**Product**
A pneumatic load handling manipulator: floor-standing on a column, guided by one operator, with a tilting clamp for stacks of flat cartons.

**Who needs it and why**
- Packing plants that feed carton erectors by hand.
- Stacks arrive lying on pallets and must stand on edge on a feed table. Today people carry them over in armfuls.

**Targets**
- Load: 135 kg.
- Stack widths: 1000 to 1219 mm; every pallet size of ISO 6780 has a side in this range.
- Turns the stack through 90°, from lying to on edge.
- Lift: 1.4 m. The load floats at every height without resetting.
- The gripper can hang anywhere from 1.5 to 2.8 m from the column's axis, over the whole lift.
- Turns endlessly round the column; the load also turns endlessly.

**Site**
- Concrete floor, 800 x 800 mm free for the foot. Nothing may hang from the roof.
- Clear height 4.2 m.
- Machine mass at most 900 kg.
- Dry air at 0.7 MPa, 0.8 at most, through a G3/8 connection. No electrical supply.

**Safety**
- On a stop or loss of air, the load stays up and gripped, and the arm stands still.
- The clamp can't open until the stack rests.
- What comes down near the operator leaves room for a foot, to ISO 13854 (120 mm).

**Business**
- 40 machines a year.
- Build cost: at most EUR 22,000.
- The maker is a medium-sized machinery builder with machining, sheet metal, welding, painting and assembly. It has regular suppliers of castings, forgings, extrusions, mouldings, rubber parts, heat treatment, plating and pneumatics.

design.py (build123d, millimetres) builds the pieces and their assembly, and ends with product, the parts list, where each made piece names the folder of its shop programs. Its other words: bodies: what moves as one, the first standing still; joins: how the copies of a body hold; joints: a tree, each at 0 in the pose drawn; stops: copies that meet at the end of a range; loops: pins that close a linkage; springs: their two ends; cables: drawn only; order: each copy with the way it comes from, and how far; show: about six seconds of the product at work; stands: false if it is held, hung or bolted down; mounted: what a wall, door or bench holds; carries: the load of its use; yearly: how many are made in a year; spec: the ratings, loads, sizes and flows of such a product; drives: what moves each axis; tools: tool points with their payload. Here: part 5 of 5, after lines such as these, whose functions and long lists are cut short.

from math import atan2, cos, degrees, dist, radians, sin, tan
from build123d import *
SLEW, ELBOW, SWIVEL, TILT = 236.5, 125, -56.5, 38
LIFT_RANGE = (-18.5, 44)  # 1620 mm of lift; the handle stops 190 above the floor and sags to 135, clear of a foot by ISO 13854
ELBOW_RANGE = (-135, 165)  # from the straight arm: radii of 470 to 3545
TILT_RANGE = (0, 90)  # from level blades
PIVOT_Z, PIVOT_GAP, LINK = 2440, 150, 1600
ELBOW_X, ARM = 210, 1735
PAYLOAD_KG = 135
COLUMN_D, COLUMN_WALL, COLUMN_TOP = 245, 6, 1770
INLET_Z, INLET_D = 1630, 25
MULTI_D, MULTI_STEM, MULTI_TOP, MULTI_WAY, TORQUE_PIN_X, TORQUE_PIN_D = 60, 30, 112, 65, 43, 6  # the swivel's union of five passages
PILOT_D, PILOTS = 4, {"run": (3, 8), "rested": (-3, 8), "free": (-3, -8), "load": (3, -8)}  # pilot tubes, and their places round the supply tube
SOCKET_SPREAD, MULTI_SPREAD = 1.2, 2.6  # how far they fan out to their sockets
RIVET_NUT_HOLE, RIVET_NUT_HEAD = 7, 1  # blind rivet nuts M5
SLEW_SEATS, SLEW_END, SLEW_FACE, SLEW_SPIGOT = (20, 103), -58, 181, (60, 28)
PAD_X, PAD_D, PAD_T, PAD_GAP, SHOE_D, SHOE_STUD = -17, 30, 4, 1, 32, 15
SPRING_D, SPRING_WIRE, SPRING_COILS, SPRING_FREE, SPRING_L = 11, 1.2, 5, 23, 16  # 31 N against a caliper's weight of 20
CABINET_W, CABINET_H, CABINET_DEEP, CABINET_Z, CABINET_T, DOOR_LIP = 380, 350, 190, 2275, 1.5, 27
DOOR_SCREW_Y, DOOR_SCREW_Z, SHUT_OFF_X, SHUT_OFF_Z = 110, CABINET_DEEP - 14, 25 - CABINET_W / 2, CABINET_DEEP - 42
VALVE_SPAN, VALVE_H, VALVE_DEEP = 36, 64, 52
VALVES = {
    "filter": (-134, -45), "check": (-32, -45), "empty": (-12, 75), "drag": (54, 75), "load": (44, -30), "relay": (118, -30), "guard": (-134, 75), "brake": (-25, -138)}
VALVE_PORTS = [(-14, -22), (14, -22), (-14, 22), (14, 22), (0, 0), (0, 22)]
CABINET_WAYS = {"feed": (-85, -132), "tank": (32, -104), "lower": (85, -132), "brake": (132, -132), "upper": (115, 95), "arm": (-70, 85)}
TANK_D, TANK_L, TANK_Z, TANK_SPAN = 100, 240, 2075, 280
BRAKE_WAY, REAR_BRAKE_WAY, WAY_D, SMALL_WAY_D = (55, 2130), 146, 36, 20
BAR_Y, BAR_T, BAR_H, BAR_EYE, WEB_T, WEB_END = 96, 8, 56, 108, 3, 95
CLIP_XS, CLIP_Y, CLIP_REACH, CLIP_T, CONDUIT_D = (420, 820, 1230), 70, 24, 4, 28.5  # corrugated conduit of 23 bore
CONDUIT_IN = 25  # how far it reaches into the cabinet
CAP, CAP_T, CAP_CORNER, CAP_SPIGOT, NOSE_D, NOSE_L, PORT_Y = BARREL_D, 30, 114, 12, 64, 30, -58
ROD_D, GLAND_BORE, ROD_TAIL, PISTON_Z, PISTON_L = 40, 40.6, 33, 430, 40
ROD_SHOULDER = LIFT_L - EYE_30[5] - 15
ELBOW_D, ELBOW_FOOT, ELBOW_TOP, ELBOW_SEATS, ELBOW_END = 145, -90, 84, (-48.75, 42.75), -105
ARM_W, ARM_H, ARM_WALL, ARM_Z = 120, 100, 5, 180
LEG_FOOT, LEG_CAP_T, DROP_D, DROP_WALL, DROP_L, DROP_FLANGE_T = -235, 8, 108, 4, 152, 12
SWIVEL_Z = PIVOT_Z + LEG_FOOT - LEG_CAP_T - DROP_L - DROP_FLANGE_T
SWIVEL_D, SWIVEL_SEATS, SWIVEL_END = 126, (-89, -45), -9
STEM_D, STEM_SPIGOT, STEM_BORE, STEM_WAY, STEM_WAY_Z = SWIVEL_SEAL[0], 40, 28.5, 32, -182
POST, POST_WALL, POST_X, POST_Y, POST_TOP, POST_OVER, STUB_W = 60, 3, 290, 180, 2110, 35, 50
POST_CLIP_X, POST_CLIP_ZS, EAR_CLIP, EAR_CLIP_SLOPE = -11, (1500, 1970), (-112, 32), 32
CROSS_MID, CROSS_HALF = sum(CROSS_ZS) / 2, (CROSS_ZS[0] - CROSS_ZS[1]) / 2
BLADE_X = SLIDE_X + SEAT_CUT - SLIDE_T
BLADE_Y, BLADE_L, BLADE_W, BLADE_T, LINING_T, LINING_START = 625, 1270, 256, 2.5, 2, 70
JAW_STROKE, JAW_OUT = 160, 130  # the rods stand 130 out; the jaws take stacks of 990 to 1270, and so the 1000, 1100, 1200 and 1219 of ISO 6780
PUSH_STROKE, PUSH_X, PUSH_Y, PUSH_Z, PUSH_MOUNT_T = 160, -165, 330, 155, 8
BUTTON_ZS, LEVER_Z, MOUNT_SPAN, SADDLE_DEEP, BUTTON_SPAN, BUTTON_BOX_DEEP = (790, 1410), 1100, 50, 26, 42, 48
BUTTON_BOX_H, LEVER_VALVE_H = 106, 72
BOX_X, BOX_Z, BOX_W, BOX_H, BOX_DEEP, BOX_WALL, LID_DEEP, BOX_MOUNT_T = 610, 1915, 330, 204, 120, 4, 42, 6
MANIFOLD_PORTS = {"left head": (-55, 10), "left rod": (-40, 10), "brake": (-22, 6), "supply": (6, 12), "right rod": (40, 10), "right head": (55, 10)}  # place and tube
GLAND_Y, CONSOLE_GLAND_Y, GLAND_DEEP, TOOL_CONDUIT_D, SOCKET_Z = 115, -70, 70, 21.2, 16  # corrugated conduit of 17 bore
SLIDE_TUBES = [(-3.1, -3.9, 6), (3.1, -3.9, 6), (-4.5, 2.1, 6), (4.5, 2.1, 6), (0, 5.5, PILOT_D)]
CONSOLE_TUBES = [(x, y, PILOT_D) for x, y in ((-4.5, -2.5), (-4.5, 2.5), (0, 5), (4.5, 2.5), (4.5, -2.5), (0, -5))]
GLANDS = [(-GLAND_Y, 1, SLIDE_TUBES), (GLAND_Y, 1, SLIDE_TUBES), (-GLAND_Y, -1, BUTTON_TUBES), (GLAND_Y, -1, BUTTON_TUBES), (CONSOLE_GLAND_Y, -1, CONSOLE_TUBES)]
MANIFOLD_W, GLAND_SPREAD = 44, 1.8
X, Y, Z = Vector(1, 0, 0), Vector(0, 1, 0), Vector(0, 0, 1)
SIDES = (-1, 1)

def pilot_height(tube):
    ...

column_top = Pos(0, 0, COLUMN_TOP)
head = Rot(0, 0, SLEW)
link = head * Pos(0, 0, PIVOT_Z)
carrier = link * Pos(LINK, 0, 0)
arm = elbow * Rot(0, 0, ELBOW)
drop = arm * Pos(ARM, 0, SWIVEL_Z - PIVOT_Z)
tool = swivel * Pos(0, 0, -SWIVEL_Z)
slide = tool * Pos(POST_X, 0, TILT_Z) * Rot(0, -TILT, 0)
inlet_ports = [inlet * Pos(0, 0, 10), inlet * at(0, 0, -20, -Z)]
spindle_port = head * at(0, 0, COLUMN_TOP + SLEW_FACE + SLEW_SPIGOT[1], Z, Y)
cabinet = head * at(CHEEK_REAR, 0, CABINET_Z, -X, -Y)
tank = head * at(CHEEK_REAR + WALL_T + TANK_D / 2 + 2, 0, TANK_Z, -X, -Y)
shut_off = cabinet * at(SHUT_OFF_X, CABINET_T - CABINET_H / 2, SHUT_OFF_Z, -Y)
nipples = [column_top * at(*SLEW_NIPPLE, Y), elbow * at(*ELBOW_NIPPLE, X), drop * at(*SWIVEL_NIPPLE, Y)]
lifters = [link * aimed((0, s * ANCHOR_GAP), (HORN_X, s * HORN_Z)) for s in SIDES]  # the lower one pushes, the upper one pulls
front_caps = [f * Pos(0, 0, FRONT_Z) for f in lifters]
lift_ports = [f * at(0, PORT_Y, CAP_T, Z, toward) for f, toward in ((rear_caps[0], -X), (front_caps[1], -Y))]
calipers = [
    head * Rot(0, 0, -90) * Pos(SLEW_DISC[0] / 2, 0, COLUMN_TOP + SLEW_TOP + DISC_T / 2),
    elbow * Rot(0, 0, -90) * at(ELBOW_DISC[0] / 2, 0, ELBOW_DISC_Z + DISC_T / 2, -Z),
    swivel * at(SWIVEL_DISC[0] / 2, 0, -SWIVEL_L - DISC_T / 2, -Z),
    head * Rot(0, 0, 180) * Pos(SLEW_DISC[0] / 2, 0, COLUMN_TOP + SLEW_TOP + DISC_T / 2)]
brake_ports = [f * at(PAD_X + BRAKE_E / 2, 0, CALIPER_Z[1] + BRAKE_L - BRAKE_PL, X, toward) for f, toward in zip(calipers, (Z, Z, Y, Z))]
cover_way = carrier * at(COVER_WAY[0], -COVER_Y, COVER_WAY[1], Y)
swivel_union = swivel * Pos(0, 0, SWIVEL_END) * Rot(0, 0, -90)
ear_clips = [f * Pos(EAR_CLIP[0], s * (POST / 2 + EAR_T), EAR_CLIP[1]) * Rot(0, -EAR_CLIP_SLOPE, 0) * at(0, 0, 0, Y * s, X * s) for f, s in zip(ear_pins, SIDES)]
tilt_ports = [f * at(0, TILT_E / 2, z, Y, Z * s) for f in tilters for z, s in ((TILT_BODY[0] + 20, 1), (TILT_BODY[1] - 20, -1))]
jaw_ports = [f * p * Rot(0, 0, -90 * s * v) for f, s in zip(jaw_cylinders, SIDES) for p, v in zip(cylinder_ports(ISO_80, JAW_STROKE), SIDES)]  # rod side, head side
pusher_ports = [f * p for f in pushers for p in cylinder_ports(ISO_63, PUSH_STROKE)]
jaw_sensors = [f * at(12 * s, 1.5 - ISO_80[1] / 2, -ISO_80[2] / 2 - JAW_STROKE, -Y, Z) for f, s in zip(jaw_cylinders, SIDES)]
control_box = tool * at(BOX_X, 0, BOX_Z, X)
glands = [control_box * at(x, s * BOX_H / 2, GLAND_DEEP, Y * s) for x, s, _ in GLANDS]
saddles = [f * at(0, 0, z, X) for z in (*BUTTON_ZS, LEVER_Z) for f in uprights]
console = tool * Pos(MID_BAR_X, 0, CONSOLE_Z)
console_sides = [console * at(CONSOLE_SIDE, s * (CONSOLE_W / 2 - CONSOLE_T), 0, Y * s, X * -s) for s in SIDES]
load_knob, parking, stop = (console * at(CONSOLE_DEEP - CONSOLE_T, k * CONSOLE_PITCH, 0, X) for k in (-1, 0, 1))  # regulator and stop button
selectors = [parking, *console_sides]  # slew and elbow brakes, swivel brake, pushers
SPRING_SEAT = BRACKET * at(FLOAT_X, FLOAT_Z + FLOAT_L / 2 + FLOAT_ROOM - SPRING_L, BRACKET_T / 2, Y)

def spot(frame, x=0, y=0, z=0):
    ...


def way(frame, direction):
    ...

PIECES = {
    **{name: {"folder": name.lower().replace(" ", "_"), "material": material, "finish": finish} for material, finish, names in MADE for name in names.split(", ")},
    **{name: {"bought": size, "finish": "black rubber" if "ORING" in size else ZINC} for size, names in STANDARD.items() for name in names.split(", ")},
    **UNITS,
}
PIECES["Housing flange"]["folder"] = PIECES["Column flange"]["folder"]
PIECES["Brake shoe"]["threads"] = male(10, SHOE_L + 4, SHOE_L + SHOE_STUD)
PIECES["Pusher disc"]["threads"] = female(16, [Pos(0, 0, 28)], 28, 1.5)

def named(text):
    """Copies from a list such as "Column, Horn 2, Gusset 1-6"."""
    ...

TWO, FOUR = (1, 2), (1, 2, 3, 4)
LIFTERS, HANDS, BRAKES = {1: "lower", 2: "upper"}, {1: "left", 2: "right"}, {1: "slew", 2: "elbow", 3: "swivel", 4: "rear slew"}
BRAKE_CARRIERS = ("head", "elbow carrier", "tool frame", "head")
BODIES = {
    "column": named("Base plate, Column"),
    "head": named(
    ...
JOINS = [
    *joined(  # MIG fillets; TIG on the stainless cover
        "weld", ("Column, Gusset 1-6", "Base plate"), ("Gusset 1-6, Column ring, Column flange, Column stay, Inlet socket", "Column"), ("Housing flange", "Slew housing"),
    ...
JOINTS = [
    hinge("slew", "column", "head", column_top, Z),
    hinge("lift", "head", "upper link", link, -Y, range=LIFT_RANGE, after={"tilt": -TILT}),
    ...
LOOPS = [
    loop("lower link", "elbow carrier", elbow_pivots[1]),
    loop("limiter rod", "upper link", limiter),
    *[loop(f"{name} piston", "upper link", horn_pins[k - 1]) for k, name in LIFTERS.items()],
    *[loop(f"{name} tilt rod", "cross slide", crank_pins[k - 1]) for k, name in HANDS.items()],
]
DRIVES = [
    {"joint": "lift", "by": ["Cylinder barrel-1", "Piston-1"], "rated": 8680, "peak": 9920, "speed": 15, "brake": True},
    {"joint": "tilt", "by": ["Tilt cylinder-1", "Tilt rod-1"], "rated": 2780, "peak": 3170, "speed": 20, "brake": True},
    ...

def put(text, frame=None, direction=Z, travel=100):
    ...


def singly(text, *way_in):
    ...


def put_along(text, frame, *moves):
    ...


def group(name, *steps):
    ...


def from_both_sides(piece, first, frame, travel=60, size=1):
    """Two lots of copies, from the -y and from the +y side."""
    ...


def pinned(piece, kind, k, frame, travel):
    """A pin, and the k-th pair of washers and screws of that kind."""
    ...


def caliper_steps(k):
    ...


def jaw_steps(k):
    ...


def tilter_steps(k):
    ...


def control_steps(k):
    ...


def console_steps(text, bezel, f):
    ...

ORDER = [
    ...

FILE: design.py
    group("swivel housing", put("Swivel housing"), put("Swivel bearing cup 2", tool), put("Swivel bearing cup 1", tool, -Z), put("Swivel bearing cone 1", tool, -Z),
          put("Swivel seal", tool, -Z), put("Swivel disc", tool, -Z), put("Swivel disc screw 1-6", tool, -Z), put("Grease nipple 3", nipples[2])),
    group("swivel", put("@swivel shaft"), put("@swivel housing", tool, Z, 160), put("Swivel cone spacer", tool, Z, 120), put("Swivel bearing cone 2", tool), put("Swivel locknut", tool),
          put("Swivel union rotor, Swivel union housing", tool), *caliper_steps(3)),
    put("@swivel", tool, -Z), *singly("Swivel screw 1-6", tool, Z, 45),

    group("cross slide", put("Cross tube 1-2"), *[put(f"Rocker {k}", slide, X) for k in (2, 3, 1, 4)], put("Jaw cylinder mount 1-2", slide, X), put("Carriage pad 1-4", slide, -X),
          put("Pad stay 1-4", slide, X), put("Pusher mount 1-2", slide), *from_both_sides("Cross plug", 1, slide, size=2), *jaw_steps(1), *jaw_steps(2)),
    group("bow", put("Handle bow"), put("Tube insert 1-2", tool, -Z), put("Grip 1-2", tool, -Z, 800), put("Bow clamp 1-2", tool)),
    group("handle", put("Handle yoke"), put("Handle stem", tool), put("Clamp plate", tool), put("Upright 1-2", tool, -Z), put("Foot tie", tool, -Z), put("Mid bar", tool, -X), put("Console", tool, X),
          *console_steps("Load regulator", 4, load_knob), *console_steps("Stop valve", 5, stop), put("Stop button", stop),
          *[step for k, f in enumerate(selectors, 1) for step in console_steps(f"Selector {k}", k, f)],
          put("Console grommet", tool, -X), put("@bow", tool, X), put("Bow clamp 3-4", tool, -Z), put("Bow screw 1-4", tool, -Z), put("Insert screw 1-2", tool, -Z),
          *control_steps(1), *control_steps(2)),
    *[group(f"post {k}", put(f"Post {k}"), put(f"Tilt boss {k}", tool, Y), *from_both_sides("Ear", 2 * k - 1, tool)) for k in TWO],

    group("gripper", put("Tool beam"), put("Seat plate", tool), *from_both_sides("Seat rib", 1, tool, size=3), *from_both_sides("Post stub", 1, tool),
          put("@post 1", tool, -Y), put("@post 2", tool, Y),
          put("Box mount", tool), put("Handle stay", tool, -Z), put("Tube insert 3", tool, X), put("Beam plug 1", tool, -X), put("Beam plug 2", tool, X),
          put("Post plug 1-2", tool, -Z), put("Post plug 3-4", tool), *from_both_sides("Tilt bush", 1, tool), *from_both_sides("Tilt bush", 3, tool),
          put("Rivet nut 4-5", tool, -Y), put("Rivet nut 6-7", tool, Y),
          *from_both_sides("Post clip", 1, tool, size=2), put("Clip screw 4-5", tool, -Y), put("Clip screw 6-7", tool, Y),
          *from_both_sides("Post clip", 5, tool), *from_both_sides("Ear screw", 1, tool), put("@cross slide", slide, -X, 300), put("Tilt shim 1-4", tool, X, 250),
          put("Tilt pin 3", tool, Y, 90), put("Small washer 9", tool, -Y, 30), put_along("Small washer 10", tool, Y * 40, X * 400), *from_both_sides("Small screw", 9, tool, 30),
          *pinned("Tilt pin 4", "Small", 6, tool, 90), *tilter_steps(1), *tilter_steps(2),
          put("@handle", tool, X, 300), put("Clamp plate 2", tool), put("Clamp bolt 1-4", tool, Z, 120), *singly("Clamp nut 1-4", tool, -Z, 30), put("Insert screw 3", tool, X),
          put("Control box", tool, X), put("Box screw 1-4", tool, X, 150), put("Valve manifold", tool, X, 150), put("Manifold screw 1-2", tool, X, 150),
          put("Conduit gland 1-2", tool), *singly("Conduit gland 3-5", tool, -Z, 30), put("Control box lid", tool, X), put("Lid screw 1-4", tool, X), put("Riser", tool)),
    put("@gripper", tool, -Z, 60), put("Hanger screw 1-4", tool, -Z),

    put("Cabinet", cabinet), put("Cabinet screw 1-4", cabinet, Z, 220), put("Cabinet grommet 1-6", cabinet, Z, 220), put("Cheek grommet", head, -Y), put("Cover grommet 2", head, -Z, 30),
    put("Filter regulator, Check valve, Balance regulator, Drag regulator, Load valve, Relay valve, Guard valve, Brake valve", cabinet, Z, 220),
    put("Valve screw 1-16", cabinet, Z, 220), put_along("Shut off valve", cabinet, Y * 35, Z * 80), put("Selector bezel 6", shut_off, Z, 40),
    put("Rivet nut 8-9", cabinet, -X), put("Rivet nut 10-11", cabinet, X),
    put("Cabinet door", cabinet), put("Door screw 1-2", cabinet, -X), put("Door screw 3-4", cabinet, X), put("Hub plug", arm),
    group("elbow cover", put("Elbow cover"), put("Cover floor", head, -Z), put("Cover grommet", head, -Y)), put("@elbow cover", head, X, 260), put("Cover screw 1-2", head, X),
]


# Air lines


def socket(tube, out=0):
    """The mouth of an angle connector, or a point so far in front of it."""
    return 2 * tube + out, 0, 1.8 * tube


def on(body, frame, *points):
    return [(body, (frame * Pos(*p)).position) for p in points]


def leaving(body, port, tube, out=None):
    return on(body, port, socket(tube), socket(tube, out or 4 * tube))


def piloting(body, port, tube, out=4 * PILOT_D):
    return on(body, port, (2 * tube, 0, pilot_height(tube)), (2 * tube + out, 0, pilot_height(tube)))


def hose(d, *legs, finish="black plastic", ease=None):
    """A tube along a line of corners; each corner is eased over as much of its two legs as it can have."""
    bodies, points = zip(*[station for leg in legs for station in leg])
    runs = [b - a for a, b in zip(points, points[1:])]
    turns = [0, *[tan(radians(a.get_angle(b)) / 2) + 0.01 for a, b in zip(runs, runs[1:])], 0]
    radii = [run.length / (a + b or 1) for run, a, b in zip(runs, turns, turns[1:])]
    through = [(bodies[0], points[0], runs[0])]
    for k in range(1, len(runs)):
        reach = turns[k] * min(radii[k - 1], radii[k], ease or 4 * d)
        through += [(bodies[k], points[k] + run.normalized() * s * reach, run) for run, s in zip(runs[k - 1:], SIDES)]
    through.append((bodies[-1], points[-1], runs[-1]))
    kept = [a for a, b in zip(through, through[1:]) if (a[1] - b[1]).length > 1] + through[-1:]
    return {"d": d, "finish": finish, "through": [[body, spot(Pos(p)), way(Location(), run)] for body, p, run in kept]}


def port(name, k):
    return VALVES[name][0] + VALVE_PORTS[k][0], VALVES[name][1] + VALVE_PORTS[k][1], VALVE_DEEP - 5


def wall(name, x=0, y=0):
    return CABINET_WAYS[name][0] + x, CABINET_WAYS[name][1] + y, 0


def arch(start, end, high=105):
    """A loop in front of the cabinet's valves."""
    return on("head", cabinet, start, (*start[:2], high), (*end[:2], high), end)


def to_manifold(name, back=50, x=0, y=0):
    place = MANIFOLD_PORTS[name][0]
    return on("tool frame", control_box, (place + x, y, -back), (place + SOCKET_SPREAD * x, SOCKET_SPREAD * y, BOX_WALL + 6))


def along_arm(d, x, y):
    """Up the hollow spindle, where the tube takes the elbow's twist, and through arm and leg. It is plugged in before the swivel is bolted up, and drawn back at the elbow."""
    fan = MULTI_SPREAD * x, MULTI_SPREAD * y
    return hose(d, from_conduit(-x, y), on("elbow carrier", arm, (-x, y, ELBOW_END - 36)), on("second arm", arm, (-x, y, ARM_Z + x), (ARM + x, y, ARM_Z + x), (ARM + x, y, LEG_FOOT + 100)),
                on("second arm", drop, (*fan, DROP_L), (*fan, SWIVEL_END + MULTI_TOP - 6)), finish=BLUE, ease=36)


def along_beam(d, x, y):
    """Down the swivel's shaft, out of its side and along the tool's beam."""
    low, middle = SWIVEL_Z + STEM_WAY_Z - 7 - x, MANIFOLD_PORTS["supply"][0]
    return hose(d, on("tool frame", swivel_union, (SOCKET_SPREAD * x, SOCKET_SPREAD * y, -6)), on("tool frame", tool, (y, -x, low), (y, 75 - y, low), (200, 75 - y, low), (400, middle - y, low)),
                to_manifold("supply", 100 - x, -y, -x), ease=36)


def tool_lines(k, s):
    name, frame, moving = HANDS[k], "tool frame", "cross slide"
    tilter, (tilt_head, tilt_rod), (jaw_rod, jaw_head), (push_rod, push_head) = f"{name} tilt cylinder", *[ports[2 * k - 2:2 * k] for ports in (tilt_ports, jaw_ports, pusher_ports)]
    stand_off = TOOL_CONDUIT_D / 2 + CLIP_T
    post = (POST_X + POST_CLIP_X - CLIP_REACH, s * (POST_Y + POST / 2 + RIVET_NUT_HEAD + stand_off))
    beside = lambda *points: on(moving, slide, *[(x, s * y, z) for x, y, z in points])
    mouth = lambda n, reach: beside(*[(-10 - SLIDE_TUBES[n][1], y, 40 + SLIDE_TUBES[n][0]) for y in (305, reach)])
    boxes = [(saddles[n + k - 1] * Pos(0, 0, SADDLE_DEEP), high) for n, high in ((2, BUTTON_BOX_H), (4, LEVER_VALVE_H), (0, BUTTON_BOX_H))]
    stub = lambda box, v: on(frame, box[0], (0, v * (box[1] / 2 - 4), SOCKET_Z), (0, v * (box[1] / 2 + 45), SOCKET_Z))
    return [
        hose(10, leaving(tilter, tilt_head, 10, 85), to_manifold(f"{name} head")),
        hose(10, leaving(tilter, tilt_rod, 10, 110), to_manifold(f"{name} rod", 85)),
        hose(PILOT_D, piloting(tilter, tilt_head, 10)[:1], piloting(tilter, tilt_rod, 10)[:1]),
        hose(TOOL_CONDUIT_D, gland(k - 1, 125), on(frame, ear_clips[k - 1], (s * 110, CLIP_REACH, stand_off), (s * -122, CLIP_REACH, stand_off)),
             on(frame, tool, (*post, 1985), (*post, 1450)), beside((-10, 235, 40), (-10, 305, 40)), ease=85),
        hose(6, mouth(0, 385), beside((-25, 385, -72)), leaving(moving, jaw_rod, 6, 45)[::-1]),
        hose(6, mouth(2, 328), beside((-38, 328, -58), (-44, 260, -58)), leaving(moving, jaw_head, 6, 31)[::-1]),
        hose(PILOT_D, piloting(moving, jaw_rod, 6, 20), beside((-48, 322, -47), (-48, 130, -47)), piloting(moving, jaw_head, 6, 20)[::-1]),
        hose(PILOT_D, mouth(4, 318), beside((-153, 318, 40)), on(moving, jaw_sensors[k - 1], (172, 0, 7), (12, 0, 7))),
        hose(6, mouth(3, 385), beside((-30, 385, 188)), leaving(moving, push_rod, 6, 60)[::-1]),
        hose(6, mouth(1, 385), beside((10, 385, 188)), leaving(moving, push_head, 6, 60)[::-1]),
        hose(TOOL_CONDUIT_D, gland(k + 1, 130), on(frame, tool, (686, s * 225, 1580)), stub(boxes[0], 1)[::-1], ease=130),
        *[hose(TOOL_CONDUIT_D, stub(a, -1), on(frame, a[0], (s * 22, -160, SOCKET_Z)), stub(b, 1)[::-1], ease=200) for a, b in zip(boxes, boxes[1:])]]


def console_lines():
    """One tube feeds the five valves in a chain, whose last socket is plugged; five bring their signals back."""
    frame, valves = "tool frame", (console_sides[0], load_knob, parking, stop, console_sides[1])
    under = lambda f, s: on(frame, f, (s * 6, -12, -14), (s * 6, -34, -14))
    return [
        hose(TOOL_CONDUIT_D, gland(4, 130), on(frame, tool, (560, CONSOLE_GLAND_Y, 1590)), on(frame, console, (-80, 0, 0), (0, 0, 0)), ease=70),
        hose(PILOT_D, on(frame, console, (0, *CONSOLE_TUBES[5][:2]), (24, 0, -5), (24, 0, -34)), under(valves[0], -1)[::-1]),
        *[hose(PILOT_D, under(a, 1), under(b, -1)[::-1]) for a, b in zip(valves, valves[1:])],
        *[hose(PILOT_D, on(frame, f, (0, 12, -14), (0, 34, -14)), on(frame, console, (34 + 2 * z, (3 - z / 3) * y, 34), (34 + 2 * z, (3 - z / 3) * y, z), (0, y, z)))
          for f, (y, z, _) in zip(valves, CONSOLE_TUBES)]]


BLUE = "#1f6fd0 plastic"
CONDUIT_Z = BAR_H / 2 + RIVET_NUT_HEAD + CLIP_T + CONDUIT_D / 2 - PIVOT_GAP
BUNDLE, BRAKE_TUBE = [(12, 0, 0), *[(PILOT_D, *place) for place in PILOTS.values()]], (-9, 0)
conduit_end = carrier * Plane((112, 40, -138), z_dir=(10, -4, -1), x_dir=(4, 10, 0)).location * Rot(0, 0, 57)
from_conduit = lambda x, y: on("elbow carrier", conduit_end, (x, y, 0), (x, y, 20))
from_shut_off = lambda s, out: on("head", shut_off, (0, s * 10, -34), (0, s * 10, -40 - out))
gland = lambda n, out: on("tool frame", glands[n], (0, 0, -9), (0, 0, out))
to_conduit = lambda x=0, y=0, z=CONDUIT_IN: (*wall("arm", x, y)[:2], z)
pilot = lambda name: to_conduit(*PILOTS[name])
to_upper = lambda gap: on("head", head, (-65, gap - 115, 2370), (-50, gap - 107, 2640)) + on("upper cylinder", lifters[1], (45 + gap, gap - 108, 200), (1.5 * gap, -108, 640))

# The one supply is compressed air, about 95 normal litres a full lift; there are no electrics.
# The payload is rated at 0.7 MPa and takes 0.62 in the cylinders. 0.8 is the most, and the guard valve is set to lock the lift under 0.65.
#   Supply: hose, inlet on the column, rotary union in the slew spindle, lockable shut-off under the cabinet, filter regulator, check valve, reserve tank.
#   Tool: the supply and four pilots run in the link's conduit, the elbow spindle and the arm, and through the swivel's union to the manifold. A pilot that is lost gives the safe state.
#   Stop: the console's button vents "run" and the manifold's pilots. The lift's blocking valves shut, all brakes go on, the tilt stands and the jaws keep their grip.
#   Lift cylinders: relay valve, piloted through the load valve by the empty regulator or by "load", whichever is higher.
#     The guard valve holds the blocking valves on their ports open only while it has both "run" and the supply, which it feels ahead of the check valve.
#   Load present: "load" comes from the console's regulator, where it is set to the stack. The manifold passes it only while the grip has its pressure
#     and a jaw stands short of its shut end, where the sensor vents its line; so empty jaws, or a stack that slips out, leave the empty balance.
#   Set down: the release buttons first vent "load", and the arm sinks on the relay's throttled exhaust. Only when the stack rests can the lift's pressure
#     fall to the empty one; the guard valve then sends "rested", without which the jaws don't open.
#     "Rested" is fed from the blocking valves' pilot, so that a locked lift, whose pressure the guard valve can't feel, never gives it.
#   Slew and elbow brakes: on unless the console's parking selector sends "free". The brake valve draws on the reserve tank, so that they also go on once the supply is lost.
#     It has a check valve of its own, behind which nothing bleeds. Its shuttle gives the released elbow caliper the drag regulator's pressure.
#   Tilt, jaw and pusher cylinders and the swivel brake: the manifold's valves, piloted by two-hand buttons, lever valves and the console's side selectors.
# Tubes end at the mouths of the conduits that carry them on
CABLES = [
    hose(12, leaving("column", inlet_ports[0], 12, 150), on("column", Location(), (-125, -150, 1270), (-320, -90, 1080), (-250, 160, 420), (-280, 480, 6), (-250, 800, 6)), ease=250),
    # Its loop lets the slew unit be lifted 500 clear of the column with the tube plugged in
    hose(12, leaving("column", inlet_ports[1], 12, 450), on("column", Location(), (0, 0, INLET_Z - 474), (0, 0, COLUMN_TOP + SLEW_END - 60)), finish=BLUE),
    hose(12, leaving("head", spindle_port, 12, 61), on("head", head, (5, 85, 2143)), on("head", cabinet, (*CABINET_WAYS["feed"], SHUT_OFF_Z - 10), (-85, -55, SHUT_OFF_Z - 10)),
         from_shut_off(-1, 78)[::-1], finish=BLUE),
    hose(12, from_shut_off(1, 110), on("head", cabinet, (*port("filter", 2)[:2], 75), port("filter", 2)), finish=BLUE),
    hose(12, arch(port("check", 0), wall("tank"))[:-1],
         on("head", tank, (CABINET_WAYS["tank"][0], CABINET_WAYS["tank"][1] + CABINET_Z - TANK_Z, 0), (CABINET_WAYS["tank"][0], TANK_D / 2, 0)), finish=BLUE),
    *[hose(d, arch(start, end, high), finish=BLUE) for d, start, end, high in (
        (12, port("filter", 3), port("check", 2), 105), (12, port("check", 3), port("relay", 2), 135), (12, port("check", 1), to_conduit(), 165),
        (6, port("check", 5), port("empty", 2), 80), (6, port("empty", 3), port("drag", 2), 80), (6, port("empty", 1), port("load", 2), 80),
        (6, port("load", 1), port("relay", 4), 80), (6, port("check", 4), port("brake", 2), 70), (6, port("drag", 0), port("brake", 3), 92),
        (6, port("brake", 4), to_conduit(*BRAKE_TUBE), 180), (4, port("filter", 0), port("guard", 1), 78), (4, port("relay", 1), port("guard", 4), 150),
        (4, pilot("run"), port("guard", 5), 90), (4, pilot("free"), port("brake", 0), 140), (4, pilot("load"), port("load", 0), 70),
        (4, pilot("rested"), port("guard", 3), 70))],
    hose(12, arch(port("relay", 0), wall("lower"))[:-1], on("head", head, (-20, -85, 2143)), leaving("lower cylinder", lift_ports[0], 12, 55)[::-1]),
    hose(PILOT_D, arch(port("guard", 0), wall("lower", -9), 112)[:-1], on("head", head, (-30, -76, 2143)), piloting("lower cylinder", lift_ports[0], 12, 45)[::-1], ease=40),
    hose(12, arch(port("relay", 3), wall("upper"))[:-1], to_upper(0), leaving("upper cylinder", lift_ports[1], 12, 50)[::-1]),
    hose(PILOT_D, arch(port("guard", 2), wall("upper", -9), 140)[:-1], to_upper(9), piloting("upper cylinder", lift_ports[1], 12, 60)[::-1], ease=48),
    hose(6, arch(port("brake", 1), wall("brake"), 125)[:-1], on("head", head, (BRAKE_WAY[0], -132, BRAKE_WAY[1]), (BRAKE_WAY[0], -225, BRAKE_WAY[1])),
         leaving("slew caliper", brake_ports[0], 6, 70)[::-1]),
    hose(6, on("head", cabinet, port("brake", 5), (*port("brake", 5)[:2], 70), (0, port("brake", 5)[1], REAR_BRAKE_WAY)), leaving("rear slew caliper", brake_ports[3], 6, 20)[::-1]),
    # The conduit bows out on both sides of the cheek's lip, and draws straight as the arm goes down
    hose(CONDUIT_D, on("head", cabinet, to_conduit(), to_conduit(z=-35)), on("head", link, (-10, CLIP_Y + 60, -78)),
         on("lower link", link, *[(x, CLIP_Y + out, CONDUIT_Z) for x, out in ((120, 0), (290, 45), (CLIP_XS[0] - 40, 0), (LINK - 200, 0))]),
         on("elbow carrier", carrier, (20, CLIP_Y, -62)), on("elbow carrier", conduit_end, (0, 0, -40), (0, 0, 0)), ease=150),
    hose(6, from_conduit(*BRAKE_TUBE), on("elbow carrier", cover_way, (-20, 128, 21), (0, 0, 21), (0, 0, -40)), leaving("elbow caliper", brake_ports[1], 6, 25)[::-1]),
    *[run(*tube) for run in (along_arm, along_beam) for tube in BUNDLE],
    hose(6, leaving("swivel caliper", brake_ports[2], 6, 30), on("tool frame", tool, (260, -22, 1790), (400, -22, 1790)), to_manifold("brake", 110)),
    *[hose(d, on("tool frame", control_box, (place + x, s * (BOX_H / 2 - 9), GLAND_DEEP + z),
                 *[(place + GLAND_SPREAD * x, s * (MANIFOLD_W / 2 + out), GLAND_DEEP + GLAND_SPREAD * z) for out in (20, -6)]), finish=BLUE)
      for place, s, tubes in GLANDS for x, z, d in tubes],
    *console_lines(),
    *[line for k, s in zip(HANDS, SIDES) for line in tool_lines(k, s)],
]


def both(joint, value):
    return {f"{name} {joint}": value for name in HANDS.values()}


def brakes(gap):
    return {f"{name} {joint}": travel for name in BRAKES.values() for joint, travel in (("float", gap), ("brake", 2 * gap))}


SHOW = [
    ({"lift": 30, "elbow": -35, **both("jaw", JAW_STROKE - JAW_OUT)}, 2),
    ({"tilt": TILT_RANGE[1] - TILT}, 2.6),
    ({"lift": 11}, 1.3),
    (both("jaw", 500 + LINING_T - BLADE_Y), 1),
    ({"lift": 25}, 1),
    ({"tilt": -TILT, "slew": 45, "elbow": -60, "swivel": -70}, 4.5),
    ({"lift": -10}, 2.4),
    ({**both("jaw", -60), **brakes(PAD_GAP)}, 0.5),
    (both("pusher", PUSH_STROKE), 0.8),
    ({**both("pusher", 0), **brakes(0)}, 0.8),
    ({"slew": 0, "lift": 0, "elbow": 0, "swivel": 0, "tilt": 0, **both("jaw", 0)}, 2.5)]

product = {
    "name": "Pneumatic load handling manipulator with a tilting carton clamp",
    "yearly": 40,
    "pieces": PIECES,
    "bodies": BODIES,
    "joins": JOINS,
    "joints": JOINTS,
    "loops": LOOPS,
    "stops": [
        {"joint": "lift", "at": LIFT_RANGE[0], "between": ["Limiter nut-1", "Limiter block-1"]},
        {"joint": "lift", "at": LIFT_RANGE[1], "between": ["Limiter nut-2", "Limiter block-1"]},
        {"joint": "elbow", "at": ELBOW_RANGE[0] - ELBOW, "between": ["Stop lug-1", "Stop plate-1"]},
        {"joint": "elbow", "at": ELBOW_RANGE[1] - ELBOW, "between": ["Stop lug-1", "Stop plate-2"]}],
    # The bellows only fold with the rods, and press on nothing
    "springs": [{"copy": f"Bellows-{k}", "from": [f"{name} cylinder", spot(front_caps[k - 1], z=CAP_T + NOSE_L - 12)], "to": [f"{name} piston", spot(lifters[k - 1], z=ROD_SHOULDER - 3)]}
                for k, name in LIFTERS.items()]
               + [{"copy": f"Caliper spring-{k}", "from": [f"{name} caliper", spot(calipers[k - 1] * SPRING_SEAT)], "to": [body, spot(calipers[k - 1] * SPRING_SEAT, z=SPRING_L)]}
                  for (k, name), body in zip(BRAKES.items(), BRAKE_CARRIERS)],
    "drives": DRIVES,
    "tools": [{"on": "Cross tube-1", "at": spot(slide, BLADE_X - BLADE_L / 2, 0, CROSS_MID), "payload_kg": PAYLOAD_KG}],
    "cables": CABLES,
    "order": ORDER,
    "show": [{"move": move, "seconds": seconds} for move, seconds in SHOW],
    "carries": [{"on": named("Blade 1-2"), "newtons": round(PAYLOAD_KG * 9.81)}],
    "stands": False,
    "mounted": named("Anchor 1-4"),
    "spec": {
        "grams": 675000,
        "mates": [["Inlet socket-1", "G3/8"]],
        "loads": [{"in": copy, "bar": 8} for copy in named("Cylinder barrel 1-2")],
        "flows": [{"of": "air", "bar": 7, "in": start, "out": end, "bore": 6} for start, end in (
            (spot(inlet_ports[0], *socket(12)), spot(inlet_ports[1], *socket(12))),
            (spot(column_top, z=SLEW_END - 60), spot(spindle_port, *socket(12))),
            (spot(lift_ports[0], *socket(12)), spot(lifters[0], z=PISTON_Z - 100)),
            (spot(lift_ports[1], *socket(12)), spot(lifters[1], y=PORT_Y, z=PISTON_Z + 140)),
            (spot(swivel_union, z=MULTI_TOP - 6), spot(swivel_union, z=-6)))]},
}
